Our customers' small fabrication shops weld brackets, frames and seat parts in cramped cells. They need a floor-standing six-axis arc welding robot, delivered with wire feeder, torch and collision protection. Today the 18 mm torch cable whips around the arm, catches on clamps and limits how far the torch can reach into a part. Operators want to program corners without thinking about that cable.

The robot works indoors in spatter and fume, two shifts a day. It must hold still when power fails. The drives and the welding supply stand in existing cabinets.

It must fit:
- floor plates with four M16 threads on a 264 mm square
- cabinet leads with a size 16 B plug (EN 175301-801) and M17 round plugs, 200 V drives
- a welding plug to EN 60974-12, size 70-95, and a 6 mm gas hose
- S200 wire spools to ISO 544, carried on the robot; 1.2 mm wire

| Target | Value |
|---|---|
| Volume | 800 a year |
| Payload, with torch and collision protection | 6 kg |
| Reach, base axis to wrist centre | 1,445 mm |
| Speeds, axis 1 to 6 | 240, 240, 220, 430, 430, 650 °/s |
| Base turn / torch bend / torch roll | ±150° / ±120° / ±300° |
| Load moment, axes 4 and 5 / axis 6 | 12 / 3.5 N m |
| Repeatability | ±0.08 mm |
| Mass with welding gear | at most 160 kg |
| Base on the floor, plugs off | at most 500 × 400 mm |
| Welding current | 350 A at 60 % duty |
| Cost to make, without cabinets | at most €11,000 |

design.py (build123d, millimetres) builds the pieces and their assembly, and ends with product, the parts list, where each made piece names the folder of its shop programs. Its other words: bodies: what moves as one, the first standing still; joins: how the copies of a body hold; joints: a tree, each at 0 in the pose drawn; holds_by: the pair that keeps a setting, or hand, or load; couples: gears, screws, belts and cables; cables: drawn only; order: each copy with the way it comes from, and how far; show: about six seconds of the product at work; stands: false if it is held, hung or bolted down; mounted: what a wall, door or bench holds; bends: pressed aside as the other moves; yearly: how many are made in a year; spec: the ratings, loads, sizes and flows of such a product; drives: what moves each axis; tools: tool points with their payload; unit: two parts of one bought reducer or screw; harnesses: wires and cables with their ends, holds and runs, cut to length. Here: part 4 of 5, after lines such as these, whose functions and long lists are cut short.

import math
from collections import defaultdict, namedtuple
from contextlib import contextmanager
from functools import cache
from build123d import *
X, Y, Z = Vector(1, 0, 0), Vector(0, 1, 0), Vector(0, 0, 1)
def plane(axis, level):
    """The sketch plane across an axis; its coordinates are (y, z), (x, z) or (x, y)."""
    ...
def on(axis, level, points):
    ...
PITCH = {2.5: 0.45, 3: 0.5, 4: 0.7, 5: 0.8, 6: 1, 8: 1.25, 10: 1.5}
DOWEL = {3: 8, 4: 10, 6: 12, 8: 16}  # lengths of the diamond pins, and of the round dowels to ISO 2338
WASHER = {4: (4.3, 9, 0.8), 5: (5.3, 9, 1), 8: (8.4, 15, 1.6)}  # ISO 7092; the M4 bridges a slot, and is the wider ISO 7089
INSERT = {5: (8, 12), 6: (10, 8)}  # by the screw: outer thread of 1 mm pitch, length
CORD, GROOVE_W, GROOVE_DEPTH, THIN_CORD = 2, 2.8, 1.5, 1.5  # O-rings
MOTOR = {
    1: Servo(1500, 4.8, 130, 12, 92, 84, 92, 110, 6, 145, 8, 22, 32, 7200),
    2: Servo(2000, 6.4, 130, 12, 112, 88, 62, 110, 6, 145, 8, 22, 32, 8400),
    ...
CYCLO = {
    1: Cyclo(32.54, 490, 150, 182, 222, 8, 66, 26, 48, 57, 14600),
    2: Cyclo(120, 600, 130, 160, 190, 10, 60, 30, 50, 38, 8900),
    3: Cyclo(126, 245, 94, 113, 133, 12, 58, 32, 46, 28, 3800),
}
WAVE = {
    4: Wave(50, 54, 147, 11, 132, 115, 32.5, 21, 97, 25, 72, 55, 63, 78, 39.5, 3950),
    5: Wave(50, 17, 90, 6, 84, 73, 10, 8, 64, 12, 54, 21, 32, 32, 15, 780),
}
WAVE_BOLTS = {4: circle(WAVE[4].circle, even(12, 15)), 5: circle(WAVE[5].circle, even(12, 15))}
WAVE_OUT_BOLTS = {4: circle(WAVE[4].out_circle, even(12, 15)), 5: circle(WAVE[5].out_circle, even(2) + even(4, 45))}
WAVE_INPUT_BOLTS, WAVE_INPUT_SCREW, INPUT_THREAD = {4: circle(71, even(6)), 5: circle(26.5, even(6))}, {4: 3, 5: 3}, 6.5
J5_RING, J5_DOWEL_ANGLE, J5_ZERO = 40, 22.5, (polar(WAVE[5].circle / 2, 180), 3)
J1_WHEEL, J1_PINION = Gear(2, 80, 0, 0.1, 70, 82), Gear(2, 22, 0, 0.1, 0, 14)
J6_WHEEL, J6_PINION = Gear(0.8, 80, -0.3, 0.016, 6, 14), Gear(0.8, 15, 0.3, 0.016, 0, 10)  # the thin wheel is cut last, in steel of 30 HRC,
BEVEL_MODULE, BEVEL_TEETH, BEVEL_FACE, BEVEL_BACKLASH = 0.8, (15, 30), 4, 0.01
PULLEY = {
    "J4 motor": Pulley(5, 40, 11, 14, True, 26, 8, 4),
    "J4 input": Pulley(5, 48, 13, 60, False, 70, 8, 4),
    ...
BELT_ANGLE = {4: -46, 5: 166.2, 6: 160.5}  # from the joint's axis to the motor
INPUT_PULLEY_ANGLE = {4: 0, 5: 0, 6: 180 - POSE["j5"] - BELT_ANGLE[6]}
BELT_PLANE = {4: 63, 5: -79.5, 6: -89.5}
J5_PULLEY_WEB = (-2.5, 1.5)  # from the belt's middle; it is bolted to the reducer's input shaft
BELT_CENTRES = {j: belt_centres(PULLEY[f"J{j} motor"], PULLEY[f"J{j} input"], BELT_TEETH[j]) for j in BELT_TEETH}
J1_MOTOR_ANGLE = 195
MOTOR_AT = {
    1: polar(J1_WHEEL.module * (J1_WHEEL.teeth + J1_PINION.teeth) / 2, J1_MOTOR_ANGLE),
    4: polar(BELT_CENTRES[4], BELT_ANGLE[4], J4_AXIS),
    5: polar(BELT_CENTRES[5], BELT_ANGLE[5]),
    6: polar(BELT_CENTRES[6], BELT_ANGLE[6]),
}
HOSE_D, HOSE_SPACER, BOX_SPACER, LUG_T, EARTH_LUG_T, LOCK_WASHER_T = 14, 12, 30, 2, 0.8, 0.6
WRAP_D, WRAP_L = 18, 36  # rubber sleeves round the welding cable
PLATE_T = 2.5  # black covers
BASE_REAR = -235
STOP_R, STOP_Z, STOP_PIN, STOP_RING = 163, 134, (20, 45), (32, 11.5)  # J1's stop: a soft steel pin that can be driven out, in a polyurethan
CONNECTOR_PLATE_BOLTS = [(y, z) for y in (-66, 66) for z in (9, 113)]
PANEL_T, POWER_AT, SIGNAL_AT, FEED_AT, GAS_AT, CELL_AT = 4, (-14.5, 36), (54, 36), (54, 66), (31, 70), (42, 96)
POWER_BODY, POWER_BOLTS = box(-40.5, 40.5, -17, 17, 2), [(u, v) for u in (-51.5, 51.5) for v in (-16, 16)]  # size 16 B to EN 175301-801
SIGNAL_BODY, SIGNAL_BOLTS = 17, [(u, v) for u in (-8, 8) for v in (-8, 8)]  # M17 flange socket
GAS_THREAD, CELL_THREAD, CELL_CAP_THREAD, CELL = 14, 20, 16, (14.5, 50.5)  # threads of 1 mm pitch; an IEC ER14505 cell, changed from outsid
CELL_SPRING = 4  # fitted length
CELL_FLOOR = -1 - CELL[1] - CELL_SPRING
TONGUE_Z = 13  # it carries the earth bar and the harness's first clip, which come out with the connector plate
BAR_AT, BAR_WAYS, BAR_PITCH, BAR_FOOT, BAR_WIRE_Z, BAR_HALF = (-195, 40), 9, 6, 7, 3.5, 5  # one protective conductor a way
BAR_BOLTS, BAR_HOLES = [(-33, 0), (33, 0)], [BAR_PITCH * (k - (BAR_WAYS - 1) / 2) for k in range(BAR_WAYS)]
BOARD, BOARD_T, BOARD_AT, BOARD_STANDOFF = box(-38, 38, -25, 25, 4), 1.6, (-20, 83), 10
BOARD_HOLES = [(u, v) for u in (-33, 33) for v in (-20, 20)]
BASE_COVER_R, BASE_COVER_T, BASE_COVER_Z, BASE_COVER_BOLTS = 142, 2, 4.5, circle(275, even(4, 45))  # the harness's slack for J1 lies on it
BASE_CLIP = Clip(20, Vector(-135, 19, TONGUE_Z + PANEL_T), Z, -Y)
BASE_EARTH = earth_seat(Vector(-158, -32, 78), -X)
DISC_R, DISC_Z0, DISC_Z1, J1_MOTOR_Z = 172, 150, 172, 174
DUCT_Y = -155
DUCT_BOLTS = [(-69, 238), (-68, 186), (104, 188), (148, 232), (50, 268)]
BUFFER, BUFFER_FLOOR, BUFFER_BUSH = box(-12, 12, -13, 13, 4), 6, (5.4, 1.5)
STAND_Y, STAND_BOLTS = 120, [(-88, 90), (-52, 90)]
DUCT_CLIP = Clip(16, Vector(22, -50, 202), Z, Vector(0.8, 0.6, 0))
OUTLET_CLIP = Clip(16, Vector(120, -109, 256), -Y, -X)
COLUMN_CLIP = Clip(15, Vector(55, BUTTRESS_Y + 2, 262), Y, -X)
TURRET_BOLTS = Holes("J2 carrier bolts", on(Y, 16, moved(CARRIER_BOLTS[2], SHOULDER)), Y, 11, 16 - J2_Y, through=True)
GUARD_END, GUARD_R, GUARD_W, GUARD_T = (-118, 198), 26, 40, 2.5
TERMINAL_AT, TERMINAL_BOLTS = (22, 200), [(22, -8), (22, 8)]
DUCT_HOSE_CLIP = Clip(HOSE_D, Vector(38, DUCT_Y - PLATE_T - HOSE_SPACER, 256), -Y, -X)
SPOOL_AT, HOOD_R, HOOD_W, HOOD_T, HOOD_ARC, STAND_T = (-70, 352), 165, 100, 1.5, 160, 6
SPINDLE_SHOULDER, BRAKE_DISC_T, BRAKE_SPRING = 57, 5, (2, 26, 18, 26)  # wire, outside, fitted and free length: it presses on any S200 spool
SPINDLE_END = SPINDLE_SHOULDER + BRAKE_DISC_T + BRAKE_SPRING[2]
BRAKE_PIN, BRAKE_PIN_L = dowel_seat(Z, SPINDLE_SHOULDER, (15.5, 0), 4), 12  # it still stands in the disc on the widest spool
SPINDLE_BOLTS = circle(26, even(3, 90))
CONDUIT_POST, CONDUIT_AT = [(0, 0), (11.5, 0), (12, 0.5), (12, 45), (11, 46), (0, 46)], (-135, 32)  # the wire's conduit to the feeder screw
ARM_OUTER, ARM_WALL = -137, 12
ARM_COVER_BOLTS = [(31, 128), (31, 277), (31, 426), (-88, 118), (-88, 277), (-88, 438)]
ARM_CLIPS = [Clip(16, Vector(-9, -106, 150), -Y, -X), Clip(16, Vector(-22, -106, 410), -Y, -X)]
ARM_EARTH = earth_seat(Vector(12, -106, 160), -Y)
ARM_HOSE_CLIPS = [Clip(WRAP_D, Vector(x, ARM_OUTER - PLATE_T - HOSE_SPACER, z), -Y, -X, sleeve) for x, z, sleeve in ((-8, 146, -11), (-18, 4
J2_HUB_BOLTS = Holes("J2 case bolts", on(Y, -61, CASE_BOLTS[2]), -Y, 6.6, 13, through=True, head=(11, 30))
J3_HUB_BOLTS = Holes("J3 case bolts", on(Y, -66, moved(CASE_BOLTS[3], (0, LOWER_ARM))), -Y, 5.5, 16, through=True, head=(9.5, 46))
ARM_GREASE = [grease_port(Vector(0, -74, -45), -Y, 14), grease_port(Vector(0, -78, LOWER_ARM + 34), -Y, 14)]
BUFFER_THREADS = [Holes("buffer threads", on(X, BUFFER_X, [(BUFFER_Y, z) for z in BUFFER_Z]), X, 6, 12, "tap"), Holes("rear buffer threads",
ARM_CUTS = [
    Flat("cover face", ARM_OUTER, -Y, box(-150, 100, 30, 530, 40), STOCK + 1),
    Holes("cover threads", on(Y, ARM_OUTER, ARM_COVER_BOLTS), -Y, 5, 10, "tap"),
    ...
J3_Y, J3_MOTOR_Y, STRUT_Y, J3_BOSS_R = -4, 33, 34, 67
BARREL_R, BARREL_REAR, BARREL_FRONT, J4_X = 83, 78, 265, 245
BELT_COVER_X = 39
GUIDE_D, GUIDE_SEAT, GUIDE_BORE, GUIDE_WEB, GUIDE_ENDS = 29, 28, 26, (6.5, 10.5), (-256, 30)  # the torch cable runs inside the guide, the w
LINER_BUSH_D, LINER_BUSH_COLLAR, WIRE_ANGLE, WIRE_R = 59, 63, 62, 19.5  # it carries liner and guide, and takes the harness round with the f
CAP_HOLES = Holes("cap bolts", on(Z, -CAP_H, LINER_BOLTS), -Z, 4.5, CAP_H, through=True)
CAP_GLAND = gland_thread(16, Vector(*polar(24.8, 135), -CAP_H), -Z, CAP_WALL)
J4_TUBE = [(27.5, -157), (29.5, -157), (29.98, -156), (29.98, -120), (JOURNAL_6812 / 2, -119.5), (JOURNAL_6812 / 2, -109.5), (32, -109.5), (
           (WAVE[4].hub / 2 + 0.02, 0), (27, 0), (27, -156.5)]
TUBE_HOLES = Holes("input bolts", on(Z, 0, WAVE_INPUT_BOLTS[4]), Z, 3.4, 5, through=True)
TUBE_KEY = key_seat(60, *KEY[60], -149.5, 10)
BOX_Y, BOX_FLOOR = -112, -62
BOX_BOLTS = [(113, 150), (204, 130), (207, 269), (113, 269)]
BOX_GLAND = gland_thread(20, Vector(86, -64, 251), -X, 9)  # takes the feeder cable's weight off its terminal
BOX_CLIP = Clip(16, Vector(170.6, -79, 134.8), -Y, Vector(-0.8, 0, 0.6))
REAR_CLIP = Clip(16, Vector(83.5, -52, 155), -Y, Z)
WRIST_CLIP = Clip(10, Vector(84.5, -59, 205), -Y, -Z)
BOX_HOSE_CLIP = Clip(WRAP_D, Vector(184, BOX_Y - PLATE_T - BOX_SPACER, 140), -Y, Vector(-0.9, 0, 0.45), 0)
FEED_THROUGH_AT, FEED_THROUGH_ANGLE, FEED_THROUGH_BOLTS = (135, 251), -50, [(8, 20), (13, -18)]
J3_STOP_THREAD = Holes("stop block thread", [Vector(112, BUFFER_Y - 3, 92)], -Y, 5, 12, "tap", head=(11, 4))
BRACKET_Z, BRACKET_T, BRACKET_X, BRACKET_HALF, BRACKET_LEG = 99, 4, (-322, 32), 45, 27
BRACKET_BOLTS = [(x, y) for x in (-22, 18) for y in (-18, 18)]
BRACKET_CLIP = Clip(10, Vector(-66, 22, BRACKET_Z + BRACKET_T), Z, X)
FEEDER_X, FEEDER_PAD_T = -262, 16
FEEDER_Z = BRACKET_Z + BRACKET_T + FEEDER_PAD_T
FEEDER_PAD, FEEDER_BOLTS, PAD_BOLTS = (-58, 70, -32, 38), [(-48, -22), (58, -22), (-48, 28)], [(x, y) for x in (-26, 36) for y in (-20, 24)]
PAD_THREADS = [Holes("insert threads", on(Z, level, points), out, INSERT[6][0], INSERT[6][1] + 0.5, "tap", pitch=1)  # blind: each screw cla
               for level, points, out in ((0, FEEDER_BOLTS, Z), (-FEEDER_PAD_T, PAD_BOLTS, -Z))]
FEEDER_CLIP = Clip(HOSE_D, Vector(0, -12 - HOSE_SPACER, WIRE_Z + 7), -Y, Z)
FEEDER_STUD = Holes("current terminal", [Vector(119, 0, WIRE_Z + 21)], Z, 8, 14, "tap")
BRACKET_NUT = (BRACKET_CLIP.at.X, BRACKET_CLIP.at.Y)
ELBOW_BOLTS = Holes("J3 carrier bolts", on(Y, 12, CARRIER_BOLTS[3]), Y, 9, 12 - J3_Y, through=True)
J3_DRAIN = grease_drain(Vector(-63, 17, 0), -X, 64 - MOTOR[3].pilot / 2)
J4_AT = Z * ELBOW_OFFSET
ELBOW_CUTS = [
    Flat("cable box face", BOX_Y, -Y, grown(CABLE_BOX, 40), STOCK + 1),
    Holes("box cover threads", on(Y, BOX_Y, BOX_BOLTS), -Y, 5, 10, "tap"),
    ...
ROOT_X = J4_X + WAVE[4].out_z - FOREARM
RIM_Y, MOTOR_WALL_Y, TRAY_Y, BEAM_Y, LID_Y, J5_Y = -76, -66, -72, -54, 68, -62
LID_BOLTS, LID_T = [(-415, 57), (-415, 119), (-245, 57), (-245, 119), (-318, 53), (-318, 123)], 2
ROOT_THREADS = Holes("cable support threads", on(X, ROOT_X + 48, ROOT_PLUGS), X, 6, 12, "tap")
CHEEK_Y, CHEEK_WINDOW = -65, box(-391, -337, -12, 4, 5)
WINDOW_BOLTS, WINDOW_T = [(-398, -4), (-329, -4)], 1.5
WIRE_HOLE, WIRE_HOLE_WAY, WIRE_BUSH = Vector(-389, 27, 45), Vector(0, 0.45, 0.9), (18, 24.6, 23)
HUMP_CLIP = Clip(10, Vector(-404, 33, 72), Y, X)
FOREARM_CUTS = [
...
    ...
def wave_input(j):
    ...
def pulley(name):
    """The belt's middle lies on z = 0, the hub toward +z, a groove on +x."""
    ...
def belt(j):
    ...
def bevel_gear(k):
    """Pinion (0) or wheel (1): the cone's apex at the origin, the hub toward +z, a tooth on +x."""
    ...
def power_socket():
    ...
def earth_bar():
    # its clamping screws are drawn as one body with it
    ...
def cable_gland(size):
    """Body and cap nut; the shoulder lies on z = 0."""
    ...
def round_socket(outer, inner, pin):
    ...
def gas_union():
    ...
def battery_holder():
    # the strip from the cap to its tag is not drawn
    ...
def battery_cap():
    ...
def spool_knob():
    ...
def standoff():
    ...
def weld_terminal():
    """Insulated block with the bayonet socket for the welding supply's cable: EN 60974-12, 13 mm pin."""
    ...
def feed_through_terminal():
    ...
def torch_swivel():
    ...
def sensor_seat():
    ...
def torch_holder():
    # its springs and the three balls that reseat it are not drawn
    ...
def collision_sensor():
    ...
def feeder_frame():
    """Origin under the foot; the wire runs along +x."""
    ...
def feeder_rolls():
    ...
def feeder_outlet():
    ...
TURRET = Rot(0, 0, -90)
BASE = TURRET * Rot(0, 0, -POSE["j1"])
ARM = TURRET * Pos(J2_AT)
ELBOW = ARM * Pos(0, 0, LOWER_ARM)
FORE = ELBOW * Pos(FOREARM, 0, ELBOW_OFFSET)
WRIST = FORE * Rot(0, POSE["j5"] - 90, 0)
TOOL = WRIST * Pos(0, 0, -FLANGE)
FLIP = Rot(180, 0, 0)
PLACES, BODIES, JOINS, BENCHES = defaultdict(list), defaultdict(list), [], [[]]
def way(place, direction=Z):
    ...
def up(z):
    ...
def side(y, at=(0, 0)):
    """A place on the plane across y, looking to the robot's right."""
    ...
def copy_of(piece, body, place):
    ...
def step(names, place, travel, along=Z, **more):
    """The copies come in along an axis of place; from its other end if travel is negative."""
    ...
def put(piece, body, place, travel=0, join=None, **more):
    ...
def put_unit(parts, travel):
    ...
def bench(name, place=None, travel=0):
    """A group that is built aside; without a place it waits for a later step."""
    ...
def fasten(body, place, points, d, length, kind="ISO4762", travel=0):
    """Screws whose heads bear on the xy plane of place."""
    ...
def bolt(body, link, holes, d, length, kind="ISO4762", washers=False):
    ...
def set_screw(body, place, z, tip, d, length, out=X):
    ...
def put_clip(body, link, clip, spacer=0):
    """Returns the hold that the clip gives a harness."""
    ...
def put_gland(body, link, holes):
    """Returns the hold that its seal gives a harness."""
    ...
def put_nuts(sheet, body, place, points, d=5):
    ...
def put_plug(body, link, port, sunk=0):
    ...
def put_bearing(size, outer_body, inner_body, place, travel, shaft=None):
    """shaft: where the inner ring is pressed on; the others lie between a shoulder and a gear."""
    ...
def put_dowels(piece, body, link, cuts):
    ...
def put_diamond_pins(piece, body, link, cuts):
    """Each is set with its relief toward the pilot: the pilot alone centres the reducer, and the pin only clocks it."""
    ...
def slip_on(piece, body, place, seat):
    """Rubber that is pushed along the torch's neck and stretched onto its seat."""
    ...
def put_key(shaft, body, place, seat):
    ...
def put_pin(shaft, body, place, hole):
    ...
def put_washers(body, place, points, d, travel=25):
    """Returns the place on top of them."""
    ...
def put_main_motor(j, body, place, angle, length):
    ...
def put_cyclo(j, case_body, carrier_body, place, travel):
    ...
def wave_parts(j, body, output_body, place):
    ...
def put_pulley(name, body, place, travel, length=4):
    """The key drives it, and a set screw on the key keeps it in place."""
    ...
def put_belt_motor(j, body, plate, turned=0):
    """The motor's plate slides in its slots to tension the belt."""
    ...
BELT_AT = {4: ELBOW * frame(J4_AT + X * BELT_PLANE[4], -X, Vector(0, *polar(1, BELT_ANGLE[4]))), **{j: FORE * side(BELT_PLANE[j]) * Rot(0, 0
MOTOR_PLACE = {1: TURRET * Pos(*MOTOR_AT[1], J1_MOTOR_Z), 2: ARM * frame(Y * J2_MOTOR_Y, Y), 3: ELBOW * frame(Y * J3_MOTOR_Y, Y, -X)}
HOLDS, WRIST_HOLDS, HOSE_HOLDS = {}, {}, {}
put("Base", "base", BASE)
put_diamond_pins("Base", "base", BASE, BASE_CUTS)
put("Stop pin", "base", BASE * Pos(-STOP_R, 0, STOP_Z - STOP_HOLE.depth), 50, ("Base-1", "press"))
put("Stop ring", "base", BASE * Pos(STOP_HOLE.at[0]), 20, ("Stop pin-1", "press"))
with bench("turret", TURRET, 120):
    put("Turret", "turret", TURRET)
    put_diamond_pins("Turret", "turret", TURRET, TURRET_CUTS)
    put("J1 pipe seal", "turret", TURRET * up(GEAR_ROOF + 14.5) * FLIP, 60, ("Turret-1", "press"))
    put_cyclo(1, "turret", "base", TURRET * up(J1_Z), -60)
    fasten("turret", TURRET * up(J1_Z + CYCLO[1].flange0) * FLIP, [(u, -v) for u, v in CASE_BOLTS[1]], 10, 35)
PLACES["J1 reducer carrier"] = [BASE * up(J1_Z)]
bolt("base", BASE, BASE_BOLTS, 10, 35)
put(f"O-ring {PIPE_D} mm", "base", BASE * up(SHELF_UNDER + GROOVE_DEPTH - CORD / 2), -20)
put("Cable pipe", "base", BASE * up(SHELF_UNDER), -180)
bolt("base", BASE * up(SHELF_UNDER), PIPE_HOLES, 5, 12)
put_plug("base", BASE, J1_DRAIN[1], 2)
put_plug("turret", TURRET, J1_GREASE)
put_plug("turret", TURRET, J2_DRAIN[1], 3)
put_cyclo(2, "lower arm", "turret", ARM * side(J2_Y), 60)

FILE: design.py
bolt("turret", TURRET, TURRET_BOLTS, 10, 30)
put_main_motor(1, "turret", MOTOR_PLACE[1], J1_MOTOR_ANGLE + 180 / J1_PINION.teeth, 22)
put_main_motor(2, "turret", MOTOR_PLACE[2], 0, 25)
with bench("lower arm", ARM * side(0), 30):
    put("Lower arm", "lower arm", ARM)
    put_diamond_pins("Lower arm", "lower arm", ARM, ARM_CUTS)
bolt("lower arm", ARM, J2_HUB_BOLTS, 6, 25)
for port in ARM_GREASE:
    put_plug("lower arm", ARM, port)
for place in [ARM * frame(at, holes.out) for holes in BUFFER_THREADS for at in holes.at]:
    put("Buffer", "lower arm", place, 10)
    put("Buffer bush", "lower arm", place * up(BUFFER_BUSH[0]), 30)
    fasten("lower arm", place * up(sum(BUFFER_BUSH)), [(0, 0)], 6, 16)

# J3 and J4
with bench("elbow", ELBOW * side(0), -40):
    put("Elbow housing", "elbow", ELBOW)
    put_diamond_pins("Elbow housing", "elbow", ELBOW, ELBOW_CUTS)
    bolt("elbow", ELBOW, J3_STOP_THREAD, 5, 10, "ISO7380")
    put_plug("elbow", ELBOW, J3_DRAIN[1], 4)
    put_cyclo(3, "lower arm", "elbow", ELBOW * side(J3_Y), 60)
    bolt("elbow", ELBOW, ELBOW_BOLTS, 8, 30, washers=True)
    put_main_motor(3, "elbow", MOTOR_PLACE[3], 180, 20)
bolt("lower arm", ARM, J3_HUB_BOLTS, 5, 25)
J4_UNIT = ELBOW * frame(J4_AT + X * J4_X, X)

with bench("J4 reducer", J4_UNIT, 240):
    put_unit(wave_parts(4, "elbow", "forearm", J4_UNIT), 0)
    place = J4_UNIT * Rot(0, 0, BELT_ANGLE[4]) * up(-WAVE[4].hub_z)
    put("Drive tube", "j4 input", place, -10)
    fasten("j4 input", place * up(-TUBE_HOLES.depth) * FLIP, WAVE_INPUT_BOLTS[4], WAVE_INPUT_SCREW[4], 10)
    put_bearing("Bearing 6812", "elbow", "j4 input", place * up(J4_TUBE[4][1]), -50, "Drive tube")
    put("Bearing spacer", "j4 input", place * up(J4_TUBE[4][1]), -50)
    put_key("Drive tube", "j4 input", place, TUBE_KEY)
fasten("elbow", J4_UNIT * up(WAVE[4].flange), WAVE_BOLTS[4], 5, 20)
MOTOR_PLACE[4] = put_belt_motor(4, "elbow", BELT_AT[4] * Pos(BELT_CENTRES[4], 0, BELT_PLANE[4] - BARREL_REAR))
put_pulley("J4 input", "j4 input", BELT_AT[4], 25)
put("J4 belt", "elbow", BELT_AT[4], in_place="wound")  # each endless belt is slipped over its pulleys while the motor is slid in
put("Belt cover", "elbow", ELBOW * Pos(BARREL_REAR, 0, 0), path=[way(ELBOW, move) for move in (X * -12, Vector(0, 3.5, 3.5), X * -28)])
bolt("elbow", ELBOW * Pos(BARREL_REAR, 0, 0), BELT_COVER_HOLES, 4, 16)
place = ELBOW * frame(J4_AT + X * BELT_COVER_X, X)
put("Cable liner", "elbow", place, -240)
put("Liner cap", "elbow", place, -15)
bolt("elbow", place, CAP_HOLES, 4, 30)
WRIST_HOLDS["cap"] = put_gland("elbow", place, CAP_GLAND)
HOSE_HOLDS["gland"] = put_gland("elbow", ELBOW, BOX_GLAND)
GUIDE = FORE * frame(X * ROOT_X, X) * Rot(0, 0, WIRE_ANGLE)
with bench("forearm", J4_UNIT, 10 - GUIDE_ENDS[0]):
    put("Forearm", "forearm", FORE)
    put_diamond_pins("Forearm", "forearm", FORE, FOREARM_CUTS)
    put("Wire bush", "forearm", FORE * frame(WIRE_HOLE, WIRE_HOLE_WAY) * up(-10), -25, ("Forearm-1", "press"))
    put("Liner bush", "forearm", GUIDE, -15, ("Forearm-1", "press"))
    put("Torch guide", "forearm", GUIDE, -35, ("Liner bush-1", "press"))
fasten("forearm", put_washers("forearm", FORE * frame(X * (ROOT_X + 9), X), WAVE_OUT_BOLTS[4], 5, 80), WAVE_OUT_BOLTS[4], 5, 16, travel=80)
bolt("forearm", FORE, ROOT_THREADS, 6, 10)

# J6. The spur mesh is set and the sleeve locked first; the bevel wheel's place is then gauged for the quill's shim
with bench("wrist"):
    put("Wrist housing", "wrist", WRIST)
    put_diamond_pins("Wrist housing", "wrist", WRIST, WRIST_CUTS)
    put("J6 upper seal", "wrist", WRIST * up(WRIST_TOP - 2) * FLIP, 35, ("Wrist housing-1", "press"))
    put(f"O-ring {J6_RING} mm", "wrist", WRIST * up(WRIST_BOTTOM + CLAMP_GAP + J6_GLAND[1] / 2), -10)
    upright = WRIST * frame(Y * PINION_Y, Z, -Y)
    with bench("J6 pinion", upright, 115):
        put("J6 pinion shaft", "j6 pinion", upright * up(PINION_Z))
        put_bearing("Bearing 686", "wrist", "j6 pinion", upright * up(PINION_BEARINGS[1]), 40)
        put("Sleeve shim", "wrist", WRIST * Pos(SLEEVE_THROW, PINION_Y, GEAR_CHAMBER_Z), 40)
        put("Eccentric sleeve", "wrist", WRIST * Pos(0, PINION_Y, 0), 40)
        put("Bevel shim", "wrist", upright * up(PINION_BEARINGS[0] - SHIM[2]), 25)
        put_bearing("Bearing 686", "wrist", "j6 pinion", upright * up(PINION_BEARINGS[0]), 25)
    with bench("J6 output", WRIST, -40):
        put("J6 bearing housing", "wrist", WRIST * up(WRIST_BOTTOM))
        put("J6 flange seal", "wrist", WRIST * up(WRIST_BOTTOM - 34.5), -12, ("J6 bearing housing-1", "press"))
        put(f"O-ring {J6_RING} mm", "wrist", WRIST * up(WRIST_BOTTOM - J6_GLAND[1] / 2), 10)
        put_bearing("J6 bearing", "wrist", "flange", WRIST * up(J6_BEARING_Z), 15)
        put("Tool flange", "flange", TOOL, -70)
        place = WRIST * up(J6_BEARING_Z + 13)
        put_key("Tool flange", "flange", TOOL, FLANGE_KEY)
        put("J6 gear", "flange", place, 30)
        put("Ring nut", "flange", place * up(RING_NUT_Z), 20)
    bolt("wrist", WRIST * up(WRIST_BOTTOM), J6_HOUSING_BOLTS, 3, 25)
    set_screw("wrist", WRIST * Pos(SLEEVE_THROW, PINION_Y, 0), SLEEVE_LOCK.at[0].Z, SLEEVE_OD / 2, 5, 6, Y)
    put("Bevel wheel", "j6 pinion", upright * FLIP, path=[way(WRIST, Z * 14), way(WRIST, Y * -30)])
    put_pin("J6 pinion shaft", "j6 pinion", upright * up(PINION_Z), PINION_SHAFT_PIN)
    for port in (WRIST_PLUG, WRIST_DRAIN):
        put_plug("wrist", WRIST, port)
    bolt("wrist", WRIST, WRIST_GUARD_THREADS, 3, 6, "ISO7380")

# J5, with the J6 cross shaft in its bore
J5_UNIT = FORE * frame(Y * J5_Y, Y)
CROSS = WRIST * frame(Y * QUILL_Y, -Y, Z)
with bench("J5 reducer", J5_UNIT, -50):
    put_unit(wave_parts(5, "forearm", "wrist", J5_UNIT), 0)
    with bench("quill", CROSS, -50):
        put("Quill", "wrist", CROSS, join=("J5 reducer output-1", "glue"))  # tried dry for its shim, degreased and bonded with high-strength anaerobic retaining compound; the bevel's thrust goes to its shoulder
        put("Cross shaft seal", "wrist", CROSS * up(QUILL_BEARINGS[1] - 1) * FLIP, -12, ("Quill-1", "press"))
        put("Bevel shim", "wrist", CROSS * up(QUILL_BEARINGS[0] + 5), -12)
        with bench("cross shaft", CROSS, -50):
            put("Cross shaft", "j6 cross shaft", CROSS)
            put_bearing("Bearing 686", "wrist", "j6 cross shaft", CROSS * up(QUILL_BEARINGS[0]), -15, "Cross shaft")
            put("Bevel pinion", "j6 cross shaft", CROSS * up(QUILL_Y - PINION_Y), -15)
            put_pin("Cross shaft", "j6 cross shaft", CROSS, CROSS_SHAFT_PIN)
        put_bearing("Bearing 686", "wrist", "j6 cross shaft", CROSS * up(QUILL_BEARINGS[1]), 18, "Cross shaft")
        put_key("Cross shaft", "j6 cross shaft", CROSS, CROSS_SHAFT_KEY)
    put(f"O-ring {J5_RING} mm", "wrist", J5_UNIT * up(WAVE[5].out_z - GROOVE_DEPTH + CORD / 2), 10)
PLACES["J5 reducer output"] = [WRIST * frame(Y * J5_Y, Y)]
fasten("forearm", FORE * side(J5_Y - WAVE[5].flange), WAVE_BOLTS[5], 3, 12)
step(["@wrist"], J5_UNIT, 40)
bolt("wrist", WRIST, WRIST_BOLTS, 4, 30)
for j in (5, 6):
    MOTOR_PLACE[j] = put_belt_motor(j, "forearm", FORE * side(MOTOR_WALL_Y, MOTOR_AT[j]))
put("J5 input pulley", "j5 input", BELT_AT[5], 25)
fasten("j5 input", BELT_AT[5] * up(J5_PULLEY_WEB[1]), WAVE_INPUT_BOLTS[5], 3, 10)
put("J5 belt", "forearm", BELT_AT[5], in_place="wound")
put_pulley("J6 input", "j6 cross shaft", BELT_AT[6] * Rot(0, 0, INPUT_PULLEY_ANGLE[6]) * FLIP, -15, length=10)
put("J6 belt", "forearm", BELT_AT[6], in_place="wound")
put("Forearm cover", "forearm", FORE * side(RIM_Y), 30)
bolt("forearm", FORE * side(RIM_Y), FOREARM_COVER_BOLTS, 4, 12)

# Wire feeder
FEEDER = ELBOW * Pos(FEEDER_X, 0, FEEDER_Z)
with bench("feeder bracket", ELBOW, 30):
    put("Feeder bracket", "elbow", ELBOW * up(BRACKET_Z))
    put_nuts("Feeder bracket", "elbow", ELBOW * up(BRACKET_Z), [BRACKET_NUT])
    with bench("feeder insulator", FEEDER, 10):
        put("Feeder insulator", "elbow", FEEDER)
        for holes in PAD_THREADS:
            step([copy_of("Thread insert M6", "elbow", FEEDER * frame(at, -holes.out)) for at in holes.at], FEEDER, 15, holes.out)
    bolt("elbow", FEEDER * up(-BRACKET_T), PAD_THREADS[1], 6, 12)
fasten("elbow", ELBOW * up(BRACKET_Z + BRACKET_T), BRACKET_BOLTS, 8, 16)
put_unit([(f"Feeder {part}", "elbow", FEEDER) for part in ("frame", "rolls", "outlet")], 20)
JOINS += [[f"Feeder {part}-1", "Feeder frame-1", "press"] for part in ("rolls", "outlet")]  # as sold: the axles and the outlet stand in the frame; the rolls turn on them
fasten("elbow", FEEDER * up(6), FEEDER_BOLTS, 6, 12)
fasten("elbow", FEEDER * Pos(FEEDER_STUD.at[0]) * up(LUG_T), [(0, 0)], 8, 12, "ISO7380")

# Clips, connector plate and covers. Each clip is opened again to take its cable
for key, body, link, clip in (("column", "turret", TURRET, COLUMN_CLIP), ("duct", "turret", TURRET, DUCT_CLIP), ("outlet", "turret", TURRET, OUTLET_CLIP),
                              ("arm low", "lower arm", ARM, ARM_CLIPS[0]), ("arm high", "lower arm", ARM, ARM_CLIPS[1]), ("box", "elbow", ELBOW, BOX_CLIP), ("rear", "elbow", ELBOW, REAR_CLIP),
                              ("bracket", "elbow", ELBOW, BRACKET_CLIP)):
    HOLDS[key] = put_clip(body, link, clip)
WRIST_HOLDS |= {"window": put_clip("elbow", ELBOW, WRIST_CLIP), "hump": put_clip("forearm", FORE, HUMP_CLIP)}
EARTHS = {"base": BASE * frame(BASE_EARTH.at[0], -X, -Z), "lower arm": ARM * frame(ARM_EARTH.at[0], -Y, Z)}  # the wire leaves along x
EARTH_SCREWS = []
for body, place in EARTHS.items():
    put("Earth lock washer", body, place, 5)
    EARTH_SCREWS += fasten(body, place * up(LOCK_WASHER_T + EARTH_LUG_T), [(0, 0)], 5, 10)
PANEL = BASE * plane(X, BASE_REAR - PANEL_T).location
BOARD_PLACE = PANEL * Pos(*BOARD_AT, PANEL_T + BOARD_STANDOFF)
BAR = BASE * Pos(*BAR_AT, TONGUE_Z + PANEL_T + LOCK_WASHER_T)
with bench("connector plate", PANEL, -40):
    put("Connector plate", "base", PANEL)
    put("Clip tongue", "base", BASE * up(TONGUE_Z), 10, ("Connector plate-1", "weld"), along=X)  # TIG stitches
    HOLDS["base"] = put_clip("base", BASE, BASE_CLIP) | {"after": "@connector plate"}
    step([copy_of("Earth lock washer", "base", BAR * Pos(*p, -LOCK_WASHER_T)) for p in BAR_BOLTS], BAR, 5)  # they bite through the coat, and so earth the plate and its sockets
    put("Earth bar", "base", BAR, 10)
    fasten("base", BAR * up(BAR_FOOT), BAR_BOLTS, 5, 12)
    put("Gas union", "base", PANEL * Pos(*GAS_AT) * FLIP, 25)
    place = PANEL * Pos(*CELL_AT) * FLIP
    put_unit([("Battery holder", "base", place), ("Battery spring", "base", place * up(CELL_FLOOR))], 65)
    put("Encoder battery", "base", place * up(-1 - CELL[1]), 60)
    JOINS.append([*put_unit([("Battery contact", "base", place * up(-1)), ("Battery cap", "base", place * up(4))], 10), "press"])
    for name, at, bolts, d, flange in (("Power socket", POWER_AT, POWER_BOLTS, 4, 4), ("Signal socket", SIGNAL_AT, SIGNAL_BOLTS, 2.5, 2), ("Feeder socket", FEED_AT, SIGNAL_BOLTS, 2.5, 2)):
        put(name, "base", PANEL * Pos(*at) * FLIP, 15)
        fasten("base", PANEL * Pos(*at) * FLIP * up(flange), bolts, d, flange + PANEL_T)
    step([copy_of("Board standoff", "base", BOARD_PLACE * Pos(*p, -BOARD_STANDOFF)) for p in BOARD_HOLES], PANEL, 5)
    fasten("base", PANEL * Pos(*BOARD_AT) * FLIP, BOARD_HOLES, 3, 8, "ISO7380")
    put("Battery board", "base", BOARD_PLACE, 5)
    fasten("base", BOARD_PLACE * up(BOARD_T), BOARD_HOLES, 3, 6, "ISO7380")
fasten("base", PANEL * FLIP, [(u, -v) for u, v in CONNECTOR_PLATE_BOLTS], 5, 12, "ISO7380")
place = BASE * up(BASE_COVER_Z) * FLIP
put("Base cover", "base", place, 15)  # once both slack loops are laid, and watched through J1's range
fasten("base", place * up(BASE_COVER_T), BASE_COVER_BOLTS, 4, 8, "ISO7380")
DUCT_FACE = TURRET * side(DUCT_Y - PLATE_T)
with bench("duct cover", DUCT_FACE, 10):
    put("Duct cover", "turret", TURRET * side(DUCT_Y))
    put_nuts("Duct cover", "turret", TURRET * side(DUCT_Y), COVER_NUTS["Duct cover"])
    put("Cable guard", "turret", DUCT_FACE * Pos(*GUARD_END), 5, ("Duct cover-1", "weld"))  # TIG stitches
fasten("turret", DUCT_FACE, DUCT_BOLTS, 5, 10, "ISO7380")
put("Welding terminal", "turret", DUCT_FACE * Pos(*TERMINAL_AT), 45)
fasten("turret", DUCT_FACE * Pos(*TERMINAL_AT, 5), TERMINAL_BOLTS, 5, 12)
with bench("arm cover", ARM * side(ARM_OUTER), 15):
    put("Arm cover", "lower arm", ARM * side(ARM_OUTER))
    put_nuts("Arm cover", "lower arm", ARM * side(ARM_OUTER), COVER_NUTS["Arm cover"])
fasten("lower arm", ARM * side(ARM_OUTER - PLATE_T), ARM_COVER_BOLTS, 5, 10, "ISO7380")
FEED_THROUGH = ELBOW * side(BOX_Y - PLATE_T, FEED_THROUGH_AT) * Rot(0, 0, FEED_THROUGH_ANGLE)
with bench("box cover", FEED_THROUGH, 60):  # the feeder cable is screwed to the terminal, and slides back through its slack gland as the cover shuts
    put("Box cover", "elbow", ELBOW * side(BOX_Y))
    put_nuts("Box cover", "elbow", ELBOW * side(BOX_Y), COVER_NUTS["Box cover"])
    put("Feed-through terminal", "elbow", FEED_THROUGH, 60)
    fasten("elbow", FEED_THROUGH * up(5), FEED_THROUGH_BOLTS, 5, 12)
fasten("elbow", ELBOW * side(BOX_Y - PLATE_T), BOX_BOLTS, 5, 10, "ISO7380")
put("Motor lid", "forearm", FORE * side(LID_Y + LID_T), -10)
fasten("forearm", FORE * side(LID_Y + LID_T) * FLIP, [(u, -v) for u, v in LID_BOLTS], 4, 10, "ISO7380")
put("Window cover", "forearm", FORE * side(CHEEK_Y), 10)
fasten("forearm", FORE * side(CHEEK_Y - WINDOW_T), WINDOW_BOLTS, 3, 6, "ISO7380")
put("Zero mark plate", "forearm", FORE * side(CHEEK_Y), 10, ("Forearm-1", "glue"))
for k, (body, link, clip) in enumerate([("turret", TURRET, DUCT_HOSE_CLIP), *[("lower arm", ARM, c) for c in ARM_HOSE_CLIPS], ("elbow", ELBOW, BOX_HOSE_CLIP), ("elbow", FEEDER, FEEDER_CLIP)]):
    HOSE_HOLDS[f"clip {k + 1}"] = put_clip(body, link, clip, BOX_SPACER if clip is BOX_HOSE_CLIP else HOSE_SPACER)

# Spool holder
SPOOL = TURRET * side(STAND_Y, SPOOL_AT)
with bench("spool holder", SPOOL, -60):
    put("Spool stand", "turret", SPOOL)
    put("Spool hood", "turret", SPOOL, -5, ("Spool stand-1", "weld"))  # TIG stitches
    place = SPOOL * Rot(0, 180, 0)
    put("Spool spindle", "turret", place, 105)
    fasten("turret", SPOOL * up(STAND_T), SPINDLE_BOLTS, 6, 16)
    put("Spool sleeve", "turret", place, 105, ("Spool spindle-1", "press"))
    put("Brake pin", "turret", place * Pos(BRAKE_PIN.at[0]) * up(-BRAKE_PIN.depth), BRAKE_PIN_L, ("Spool spindle-1", "press"))
    put("Brake disc", "turret", place * up(SPINDLE_SHOULDER), 45)  # a spool lifts it 1 to 4 mm off its shoulder
    put("Brake spring", "turret", place * up(SPINDLE_SHOULDER + BRAKE_DISC_T), 40)
    put("Spool knob", "turret", place * up(SPINDLE_END), 45)
    put("Conduit post", "turret", SPOOL * Pos(*CONDUIT_AT) * Rot(0, 0, 33) * FLIP, 105)
    fasten("turret", SPOOL * up(STAND_T), [CONDUIT_AT], 6, 25)
fasten("turret", TURRET * up(J1_MOTOR_Z + STAND_T), STAND_BOLTS, 8, 20)

# Torch
SENSOR_PLACE = TOOL * up(-INSULATOR_H)
TIP = TOOL * Pos(-NECK_R, 0, NECK_Z - NECK_STRAIGHT) * Rot(0, NECK_BEND, 0) * Pos(NECK_R, 0, -NECK_END)
put_dowels("Tool flange", "flange", TOOL, TOOL_FLANGE_CUTS)
put("Flange liner", "flange", TOOL, -85)
with bench("insulator", TOOL, -15):
    put("Insulator", "flange", TOOL)
    step([copy_of("Thread insert", "flange", TOOL * Pos(at)) for at in INSERT_THREADS.at], TOOL, -15)
    put_dowels("Insulator", "flange", TOOL, INSULATOR_CUTS)
bolt("flange", TOOL, INSULATOR_BOLTS, 5, 20, washers=True)
SENSOR_PARTS = [("Collision sensor", "flange"), ("Sensor seat", "flange"), ("Torch holder", "torch"), ("Torch swivel", "wrist")]  # only the torch cable holds the swivel to the wrist
put_unit([(*part, SENSOR_PLACE) for part in SENSOR_PARTS], -35)
fasten("flange", SENSOR_PLACE * up(-SENSOR_FLANGE) * FLIP, [(u, -v) for u, v in SENSOR_BOLTS], 5, 25)
put(f"O-ring {NECK_D} mm", "torch", SENSOR_PLACE * up(NECK_RING_Z), -75)
NECK = TOOL * up(NECK_Z)
with bench("torch neck", TOOL, -100):
    put("Swan neck", "torch", NECK)
    put("Tip holder", "torch", TIP, -15, ("Swan neck-1", "solder"))  # silver-brazed with a flame
    slip_on("Neck sleeve", "torch", NECK, "Swan neck-1")
    put_key("Swan neck", "torch", NECK, NECK_KEY)
    put("Contact tip", "torch", TIP * up(TIP_THREAD[2]), -15)
    put("Wire liner", "torch", NECK, in_place="threaded")
fasten("torch", SENSOR_PLACE * frame(*on(Y, 5, [NECK_CLAMP]), Y), [(0, 0)], 5, 16)
JOINS.append(["Swan neck-1", "Torch holder-1", "clamp"])
slip_on("Boot", "flange", TOOL * up(BOOT_Z), "Collision sensor-1")
JOINS.append([*put_unit([(f"Nozzle {part}", "torch", TIP) for part in ("ferrule", "insulator")], -85), "crimp"])
put("Gas nozzle", "torch", TIP * up(NOZZLE_Z), -70)


def copies(piece, shape):
    return [place * shape for place in PLACES[piece]]


if __name__ == "__main__":
    assembly = Compound(children=[
        *copies("Base", make_base()),  # Base
        *copies("Diamond pin 8 mm", diamond_pin(8)),  # Diamond pin 8 mm
        *copies("Stop pin", plain_ring(0, STOP_PIN[0] + 0.02, STOP_PIN[1])),  # Stop pin
        *copies("Stop ring", plain_ring(STOP_PIN[0] - 0.4, *STOP_RING)),  # Stop ring
        *copies("Turret", make_turret()),  # Turret
        *copies("J1 pipe seal", shaft_seal(50, 62, 5)),  # J1 pipe seal
        *copies("J1 reducer case", cyclo_case(1)),  # J1 reducer case
        *copies("J1 reducer carrier", cyclo_carrier(1)),  # J1 reducer carrier
        *copies("J1 reducer centre gear", centre_gear()),  # J1 reducer centre gear
        *copies("O-ring 173 mm", o_ring(173)),  # O-ring 173 mm
        *copies("O-ring 90 mm", o_ring(90)),  # O-ring 90 mm
        *copies("Bearing 6812 outer ring", bearing_ring(60, 78, 10, True)),  # Bearing 6812 outer ring
        *copies("Bearing 6812 inner ring", bearing_ring(60, 78, 10, False)),  # Bearing 6812 inner ring
        *copies("O-ring 50 mm", o_ring(50)),  # O-ring 50 mm
        *copies("Cable pipe", make_cable_pipe()),  # Cable pipe
        *copies("Base cover", make_base_cover()),  # Base cover
        *copies("Grease plug M10", screw("DIN906", 10, 8)),  # Grease plug M10
        *copies("J2 reducer case", cyclo_case(2)),  # J2 reducer case
        *copies("J2 reducer carrier", cyclo_carrier(2)),  # J2 reducer carrier
        *copies("J2 reducer input gear", input_gear(2)),  # J2 reducer input gear
        *copies("O-ring 145 mm", o_ring(145)),  # O-ring 145 mm
        *copies("O-ring 112 mm", o_ring(112)),  # O-ring 112 mm
        *copies("J1 motor housing", servo_housing(1)),  # J1 motor housing
        *copies("J1 motor stator", servo_stator(1)),  # J1 motor stator
        *copies("J1 motor brake", servo_brake(1)),  # J1 motor brake
        *copies("J1 motor encoder", servo_encoder(1)),  # J1 motor encoder
        *copies("J1 motor rotor", servo_rotor(1)),  # J1 motor rotor
        *copies("J1 pinion", make_j1_pinion()),  # J1 pinion
        *copies("J2 motor housing", servo_housing(2)),  # J2 motor housing
        *copies("J2 motor stator", servo_stator(2)),  # J2 motor stator
        *copies("J2 motor brake", servo_brake(2)),  # J2 motor brake
        *copies("J2 motor encoder", servo_encoder(2)),  # J2 motor encoder
        *copies("J2 motor rotor", servo_rotor(2)),  # J2 motor rotor
        *copies("Lower arm", make_lower_arm()),  # Lower arm
        *copies("Diamond pin 6 mm", diamond_pin(6)),  # Diamond pin 6 mm

        *copies("Diamond pin 4 mm", diamond_pin(4)),  # Diamond pin 4 mm
        *copies("Dowel 4 mm", plain_ring(0, 4, DOWEL[4])),  # Dowel 4 mm
        *copies("Buffer", make_buffer()),  # Buffer
        *copies("Buffer bush", collar_bush(*BUFFER_BUSH)),  # Buffer bush
        *copies("Elbow housing", make_elbow_housing()),  # Elbow housing
        *copies("J3 reducer case", cyclo_case(3)),  # J3 reducer case
        *copies("J3 reducer carrier", cyclo_carrier(3)),  # J3 reducer carrier
        *copies("J3 reducer input gear", input_gear(3)),  # J3 reducer input gear
        *copies("O-ring 102 mm", o_ring(102)),  # O-ring 102 mm
        *copies("O-ring 76 mm", o_ring(76)),  # O-ring 76 mm
        *copies("Washer M8", plain_ring(*WASHER[8])),  # Washer M8
        *copies("J3 motor housing", servo_housing(3)),  # J3 motor housing
        *copies("J3 motor stator", servo_stator(3)),  # J3 motor stator
        *copies("J3 motor brake", servo_brake(3)),  # J3 motor brake
        *copies("J3 motor encoder", servo_encoder(3)),  # J3 motor encoder
        *copies("J3 motor rotor", servo_rotor(3)),  # J3 motor rotor
        *copies("O-ring 72 mm", o_ring(72)),  # O-ring 72 mm
        *copies("J4 reducer housing", wave_housing(4)),  # J4 reducer housing
        *copies("J4 reducer output", wave_output(4)),  # J4 reducer output
        *copies("J4 reducer input shaft", wave_input(4)),  # J4 reducer input shaft
        *copies("Drive tube", make_drive_tube()),  # Drive tube
        *copies("Bearing spacer", make_bearing_spacer()),  # Bearing spacer
        *copies("Parallel key 3 mm", parallel_key(3, 10)),  # Parallel key 3 mm
        *copies("Large motor plate", make_large_motor_plate()),  # Large motor plate
        *copies("Washer M4", plain_ring(*WASHER[4])),  # Washer M4
        *copies("J4 motor housing", servo_housing(4)),  # J4 motor housing
        *copies("J4 motor stator", servo_stator(4)),  # J4 motor stator
        *copies("J4 motor brake", servo_brake(4)),  # J4 motor brake
        *copies("J4 motor encoder", servo_encoder(4)),  # J4 motor encoder
        *copies("J4 motor rotor", servo_rotor(4)),  # J4 motor rotor
        *copies("J4 motor end cap", encoder_cap()),  # J4 motor end cap
        *copies("J4 motor pulley", pulley("J4 motor")),  # J4 motor pulley
        *copies("J4 input pulley", pulley("J4 input")),  # J4 input pulley
        *copies("J4 belt", belt(4)),  # J4 belt
        *copies("Belt cover", make_belt_cover()),  # Belt cover
        *copies("Cable liner", make_cable_liner()),  # Cable liner
        *copies("Liner cap", make_liner_cap()),  # Liner cap
        *copies("Cable gland M16", cable_gland(16)),  # Cable gland M16
        *copies("Cable gland M20", cable_gland(20)),  # Cable gland M20
        *copies("Liner bush", make_liner_bush()),  # Liner bush
        *copies("Torch guide", make_torch_guide()),  # Torch guide
        *copies("Forearm", make_forearm()),  # Forearm
        *copies("Wire bush", plain_ring(*WIRE_BUSH)),  # Wire bush
        *copies("Diamond pin 3 mm", diamond_pin(3)),  # Diamond pin 3 mm
        *copies("Washer M5", plain_ring(*WASHER[5])),  # Washer M5
        *copies("J5 reducer housing", wave_housing(5)),  # J5 reducer housing
        *copies("J5 reducer output", wave_output(5)),  # J5 reducer output
        *copies("J5 reducer input shaft", wave_input(5)),  # J5 reducer input shaft
        *copies("Quill", make_quill()),  # Quill
        *copies("Cross shaft seal", shaft_seal(6, 12, 4)),  # Cross shaft seal
        *copies("Bevel shim", plain_ring(*SHIM)),  # Bevel shim
        *copies("Cross shaft", make_cross_shaft()),  # Cross shaft
        *copies("Bearing 686 outer ring", bearing_ring(6, 13, 5, True)),  # Bearing 686 outer ring
        *copies("Bearing 686 inner ring", bearing_ring(6, 13, 5, False)),  # Bearing 686 inner ring
        *copies("Bevel pinion", bevel_gear(0)),  # Bevel pinion
        *copies("Spring pin", spring_pin()),  # Spring pin
        *copies("Parallel key 2 mm", parallel_key(2, 8)),  # Parallel key 2 mm
        *copies("O-ring 40 mm", o_ring(J5_RING)),  # O-ring 40 mm
        *copies("Wrist housing", make_wrist_housing()),  # Wrist housing
        *copies("J6 upper seal", shaft_seal(48, 58, 4)),  # J6 upper seal
        *copies("O-ring 80 mm", o_ring(J6_RING, THIN_CORD)),  # O-ring 80 mm
        *copies("J6 pinion shaft", make_j6_pinion_shaft()),  # J6 pinion shaft
        *copies("Sleeve shim", plain_ring(*SLEEVE_SHIM)),  # Sleeve shim
        *copies("Eccentric sleeve", make_eccentric_sleeve()),  # Eccentric sleeve
        *copies("J6 bearing housing", make_j6_bearing_housing()),  # J6 bearing housing
        *copies("J6 flange seal", shaft_seal(58, 72, 8)),  # J6 flange seal
        *copies("J6 bearing outer ring", bearing_ring(50, 80, 13, True)),  # J6 bearing outer ring
        *copies("J6 bearing inner ring", bearing_ring(50, 80, 13, False)),  # J6 bearing inner ring
        *copies("Tool flange", make_tool_flange()),  # Tool flange
        *copies("J6 gear", make_j6_gear()),  # J6 gear
        *copies("Ring nut", make_ring_nut()),  # Ring nut
        *copies("Bevel wheel", bevel_gear(1)),  # Bevel wheel
        *copies("Grease plug M18", screw("plug", 18, 10)),  # Grease plug M18
        *copies("J5 motor housing", servo_housing(5)),  # J5 motor housing
        *copies("J5 motor stator", servo_stator(5)),  # J5 motor stator
        *copies("J5 motor brake", servo_brake(5)),  # J5 motor brake
        *copies("J5 motor encoder", servo_encoder(5)),  # J5 motor encoder
        *copies("J5 motor rotor", servo_rotor(5)),  # J5 motor rotor
        *copies("J5 motor pulley", pulley("J5 motor")),  # J5 motor pulley
        *copies("Small motor plate", make_small_motor_plate()),  # Small motor plate
        *copies("J6 motor housing", servo_housing(6)),  # J6 motor housing
        *copies("J6 motor stator", servo_stator(6)),  # J6 motor stator
        *copies("J6 motor brake", servo_brake(6)),  # J6 motor brake
        *copies("J6 motor encoder", servo_encoder(6)),  # J6 motor encoder
        *copies("J6 motor rotor", servo_rotor(6)),  # J6 motor rotor
        *copies("J6 motor pulley", pulley("J6 motor")),  # J6 motor pulley
        *copies("J5 input pulley", pulley("J5 input")),  # J5 input pulley
        *copies("J5 belt", belt(5)),  # J5 belt
        *copies("J6 input pulley", pulley("J6 input")),  # J6 input pulley
        *copies("J6 belt", belt(6)),  # J6 belt
        *copies("Forearm cover", make_forearm_cover()),  # Forearm cover
        *copies("Feeder bracket", make_feeder_bracket()),  # Feeder bracket
        *copies("Weld nut M5", weld_nut(5)),  # Weld nut M5
        *copies("Feeder insulator", make_feeder_insulator()),  # Feeder insulator
        *copies("Thread insert M6", plain_ring(6, *INSERT[6])),  # Thread insert M6
        *copies("Feeder frame", feeder_frame()),  # Feeder frame
        *copies("Feeder rolls", feeder_rolls()),  # Feeder rolls
        *copies("Feeder outlet", feeder_outlet()),  # Feeder outlet
        *copies("Cable clip 15 mm", p_clip(15)),  # Cable clip 15 mm
        *copies("Cable clip 16 mm", p_clip(16)),  # Cable clip 16 mm
        *copies("Cable clip 10 mm", p_clip(10)),  # Cable clip 10 mm
        *copies("Earth lock washer", plain_ring(5.3, 10, LOCK_WASHER_T)),  # Earth lock washer
        *copies("Connector plate", make_connector_plate()),  # Connector plate
        *copies("Clip tongue", make_clip_tongue()),  # Clip tongue
        *copies("Cable clip 20 mm", p_clip(20)),  # Cable clip 20 mm
        *copies("Earth bar", earth_bar()),  # Earth bar
        *copies("Gas union", gas_union()),  # Gas union
        *copies("Battery holder", battery_holder()),  # Battery holder
        *copies("Battery spring", plain_ring(9, 10.4, CELL_SPRING + 0.3)),  # Battery spring
        *copies("Encoder battery", plain_ring(0, *CELL)),  # Encoder battery
        *copies("Battery contact", plain_ring(0, 8.06, 3)),  # Battery contact
        *copies("Battery cap", battery_cap()),  # Battery cap
        *copies("Power socket", power_socket()),  # Power socket
        *copies("Signal socket", round_socket(11, 5, 0.6)),  # Signal socket
        *copies("Feeder socket", round_socket(5, 0, 1)),  # Feeder socket
        *copies("Board standoff", standoff()),  # Board standoff
        *copies("Battery board", make_battery_board()),  # Battery board
        *copies("Duct cover", make_duct_cover()),  # Duct cover
        *copies("Cable guard", make_cable_guard()),  # Cable guard
        *copies("Welding terminal", weld_terminal()),  # Welding terminal
        *copies("Arm cover", make_arm_cover()),  # Arm cover
        *copies("Box cover", make_box_cover()),  # Box cover
        *copies("Feed-through terminal", feed_through_terminal()),  # Feed-through terminal
        *copies("Motor lid", make_motor_lid()),  # Motor lid
        *copies("Window cover", make_window_cover()),  # Window cover
        *copies("Zero mark plate", make_zero_mark_plate()),  # Zero mark plate
        *copies("Clip spacer 12 mm", plain_ring(5.3, 10, HOSE_SPACER)),  # Clip spacer 12 mm
        *copies("Cable clip 14 mm", p_clip(14)),  # Cable clip 14 mm
        *copies("Cable clip 18 mm", p_clip(18, 2)),  # Cable clip 18 mm
        *copies("Cable sleeve", plain_ring(HOSE_D, WRAP_D + 0.4, WRAP_L)),  # Cable sleeve
        *copies("Clip spacer 30 mm", plain_ring(5.3, 10, BOX_SPACER)),  # Clip spacer 30 mm
        *copies("Spool stand", make_spool_stand()),  # Spool stand
        *copies("Spool hood", make_spool_hood()),  # Spool hood
        *copies("Spool spindle", make_spool_spindle()),  # Spool spindle
        *copies("Spool sleeve", make_spool_sleeve()),  # Spool sleeve
        *copies("Brake pin", plain_ring(0, BRAKE_PIN.d, BRAKE_PIN_L)),  # Brake pin
        *copies("Brake disc", make_brake_disc()),  # Brake disc
        *copies("Brake spring", make_brake_spring()),  # Brake spring
        *copies("Spool knob", spool_knob()),  # Spool knob
        *copies("Conduit post", make_conduit_post()),  # Conduit post
        *copies("Flange liner", make_flange_liner()),  # Flange liner
        *copies("Insulator", make_insulator()),  # Insulator
        *copies("Thread insert", plain_ring(5, *INSERT[5])),  # Thread insert
        *copies("Collision sensor", collision_sensor()),  # Collision sensor
        *copies("Sensor seat", sensor_seat()),  # Sensor seat
        *copies("Torch holder", torch_holder()),  # Torch holder
        *copies("Torch swivel", torch_swivel()),  # Torch swivel
        *copies("O-ring 14 mm", o_ring(NECK_D, THIN_CORD)),  # O-ring 14 mm
        *copies("Swan neck", make_swan_neck()),  # Swan neck
        *copies("Tip holder", make_tip_holder()),  # Tip holder
        *copies("Neck sleeve", neck_sleeve()),  # Neck sleeve
        *copies("Contact tip", make_contact_tip()),  # Contact tip
        *copies("Wire liner", wire_liner()),  # Wire liner
        *copies("Boot", make_boot()),  # Boot
        *copies("Nozzle ferrule", turned_piece(NOZZLE_FERRULE)),  # Nozzle ferrule
        *copies("Nozzle insulator", turned_piece(NOZZLE_INSULATOR)),  # Nozzle insulator
        *copies("Gas nozzle", make_gas_nozzle()),  # Gas nozzle
        *copies("Cap screw M10x35", screw("ISO4762", 10, 35)),  # Cap screw M10x35
        *copies("Cap screw M5x12", screw("ISO4762", 5, 12)),  # Cap screw M5x12
        *copies("Button screw M4x8", screw("ISO7380", 4, 8)),  # Button screw M4x8
        *copies("Cap screw M10x30", screw("ISO4762", 10, 30)),  # Cap screw M10x30
        *copies("Set screw M5x6", screw("ISO4026", 5, 6)),  # Set screw M5x6
        *copies("Cap screw M8x22", screw("ISO4762", 8, 22)),  # Cap screw M8x22
        *copies("Cap screw M8x25", screw("ISO4762", 8, 25)),  # Cap screw M8x25
        *copies("Cap screw M6x25", screw("ISO4762", 6, 25)),  # Cap screw M6x25
        *copies("Cap screw M6x16", screw("ISO4762", 6, 16)),  # Cap screw M6x16
        *copies("Button screw M5x10", screw("ISO7380", 5, 10)),  # Button screw M5x10
        *copies("Cap screw M8x30", screw("ISO4762", 8, 30)),  # Cap screw M8x30
        *copies("Cap screw M6x20", screw("ISO4762", 6, 20)),  # Cap screw M6x20
        *copies("Cap screw M5x25", screw("ISO4762", 5, 25)),  # Cap screw M5x25
        *copies("Cap screw M4x10", screw("ISO4762", 4, 10)),  # Cap screw M4x10
        *copies("Cap screw M5x20", screw("ISO4762", 5, 20)),  # Cap screw M5x20
        *copies("Set screw M4x4", screw("ISO4026", 4, 4)),  # Set screw M4x4
        *copies("Cap screw M4x16", screw("ISO4762", 4, 16)),  # Cap screw M4x16
        *copies("Cap screw M5x16", screw("ISO4762", 5, 16)),  # Cap screw M5x16
        *copies("Cap screw M6x10", screw("ISO4762", 6, 10)),  # Cap screw M6x10
        *copies("Cap screw M3x12", screw("ISO4762", 3, 12)),  # Cap screw M3x12
        *copies("Cap screw M3x25", screw("ISO4762", 3, 25)),  # Cap screw M3x25
        *copies("Button screw M3x6", screw("ISO7380", 3, 6)),  # Button screw M3x6
        *copies("Cap screw M4x30", screw("ISO4762", 4, 30)),  # Cap screw M4x30
        *copies("Set screw M3x4", screw("ISO4026", 3, 4)),  # Set screw M3x4
        *copies("Cap screw M3x10", screw("ISO4762", 3, 10)),  # Cap screw M3x10
        *copies("Set screw M3x3", screw("ISO4026", 3, 3)),  # Set screw M3x3
        *copies("Set screw M3x10", screw("ISO4026", 3, 10)),  # Set screw M3x10
        *copies("Cap screw M4x12", screw("ISO4762", 4, 12)),  # Cap screw M4x12
        *copies("Cap screw M8x16", screw("ISO4762", 8, 16)),  # Cap screw M8x16
        *copies("Cap screw M6x12", screw("ISO4762", 6, 12)),  # Cap screw M6x12
        *copies("Button screw M8x12", screw("ISO7380", 8, 12)),  # Button screw M8x12
        *copies("Cap screw M5x10", screw("ISO4762", 5, 10)),  # Cap screw M5x10
        *copies("Cap screw M5x6", screw("ISO4762", 5, 6)),  # Cap screw M5x6
        *copies("Cap screw M4x8", screw("ISO4762", 4, 8)),  # Cap screw M4x8
        *copies("Cap screw M2.5x6", screw("ISO4762", 2.5, 6)),  # Cap screw M2.5x6
        *copies("Button screw M3x8", screw("ISO7380", 3, 8)),  # Button screw M3x8
        *copies("Button screw M5x12", screw("ISO7380", 5, 12)),  # Button screw M5x12
        *copies("Button screw M4x10", screw("ISO7380", 4, 10)),  # Button screw M4x10
        *copies("Cap screw M5x40", screw("ISO4762", 5, 40)),  # Cap screw M5x40
        *copies("Cap screw M8x20", screw("ISO4762", 8, 20)),  # Cap screw M8x20
    ])


# ================================================================ product

WHITE, BLACK, GREY = "#efede8 paint", "#111111 paint", "#77787a paint"
IRON, ALLOY, SHEET, PLATE = "ductile iron", "aluminium A356", "steel DC01", "mild steel S235"
MADE = {
    "Base": (IRON, BLACK), "Turret": (IRON, WHITE), "Lower arm": (IRON, WHITE),
    "Elbow housing": (ALLOY, WHITE), "Belt cover": (ALLOY, WHITE), "Forearm": (ALLOY, WHITE), "Forearm cover": (ALLOY, WHITE), "Wrist housing": (ALLOY, WHITE),
    "Cable pipe": ("steel C45", "blackened steel"), "J1 pinion": ("alloy steel 42CrMo4", "steel"), "Drive tube": ("aluminium 7075-T6", "aluminium"), "Cable liner": ("acetal (POM)", "black plastic"),
    "Quill": ("steel C45", "steel"), "Eccentric sleeve": ("steel C45", "steel"), "Cross shaft": ("alloy steel 42CrMo4", "steel"), "J6 pinion shaft": ("alloy steel 42CrMo4", "steel"), "J6 gear": ("alloy steel 42CrMo4", "steel"),
    "J6 bearing housing": ("aluminium 6061-T6", WHITE), "Ring nut": ("steel C45", "steel"), "Tool flange": ("stainless steel 303", "stainless steel"), "Insulator": ("phenolic laminate", "black plastic"),
    "Liner bush": ("brass C360", "brass"), "Torch guide": ("acetal (POM)", "black plastic"), "Liner cap": ("aluminium 6061-T6", "aluminium"), "Flange liner": ("acetal (POM)", "black plastic"),
    "Swan neck": ("copper", "copper"), "Tip holder": ("copper", "copper"), "Contact tip": ("copper", "copper"), "Gas nozzle": ("copper", "#4d463f nickel"),
    "Boot": ("rubber CR", "black rubber"), "Buffer": ("rubber NBR", "black rubber"),
    "Connector plate": (PLATE, BLACK), "Clip tongue": (PLATE, BLACK), "Base cover": (SHEET, BLACK), "Duct cover": (SHEET, BLACK), "Cable guard": (SHEET, BLACK), "Arm cover": (SHEET, BLACK), "Box cover": (SHEET, BLACK), "Feeder bracket": (PLATE, BLACK),
    "Motor lid": ("aluminium 5052-H32", WHITE), "Window cover": ("aluminium 5052-H32", BLACK), "Zero mark plate": ("aluminium 5052-H32", BLACK),
    "Large motor plate": (SHEET, "zinc steel"), "Small motor plate": (SHEET, "zinc steel"), "Feeder insulator": ("phenolic laminate", "black plastic"),
    "Spool stand": (PLATE, GREY), "Spool hood": (SHEET, GREY), "Spool spindle": ("aluminium 6061-T6", "aluminium"), "Battery board": ("FR4", "green"),
    "Spool sleeve": ("acetal (POM)", "black plastic"), "Brake disc": ("acetal (POM)", "black plastic"), "Brake spring": ("spring steel", "steel"), "Conduit post": ("acetal (POM)", "black plastic"),
    "Bearing spacer": ("aluminium 6061-T6", "aluminium"),
}
RATIO = {
    1: CYCLO[1].ratio * J1_WHEEL.teeth / J1_PINION.teeth, 2: CYCLO[2].ratio, 3: CYCLO[3].ratio,
    **{j: WAVE[j].ratio * PULLEY[f"J{j} input"].teeth / PULLEY[f"J{j} motor"].teeth for j in (4, 5)},
    6: PULLEY["J6 input"].teeth / PULLEY["J6 motor"].teeth * BEVEL_TEETH[1] / BEVEL_TEETH[0] * J6_WHEEL.teeth / J6_PINION.teeth,
}
J6_GEAR_TORQUE = 6  # at the flange: the bevel teeth then bear 175 MPa
EFFICIENCY = {1: 0.8, 2: 0.8, 3: 0.8, 4: 0.7, 5: 0.7, 6: 0.88}
RATED = {j: round(min(MOTOR[j].torque * RATIO[j] * EFFICIENCY[j], (CYCLO | WAVE)[j].torque if j < 6 else J6_GEAR_TORQUE)) for j in MOTOR}
PEAK = {1: 2.5, 2: 2.5, 3: 2.5, 4: 2.8, 5: 2.3, 6: 2}  # times the rated torque


def bought(name, material, finish, grams, threads=(), **more):
    return {"bought": name, "material": material, "finish": finish, "grams": round(grams, 1), **({"threads": list(threads)} if threads else {}), **more}


def thread(d, start, end, male=False, pitch=None):
    return {"male": male, "d": d, "pitch": pitch or PITCH[d], "from": list(start), "to": list(end)}


def tapped(holes):
    return [thread(holes.d, at, at - holes.out * holes.depth) for at in holes.at]
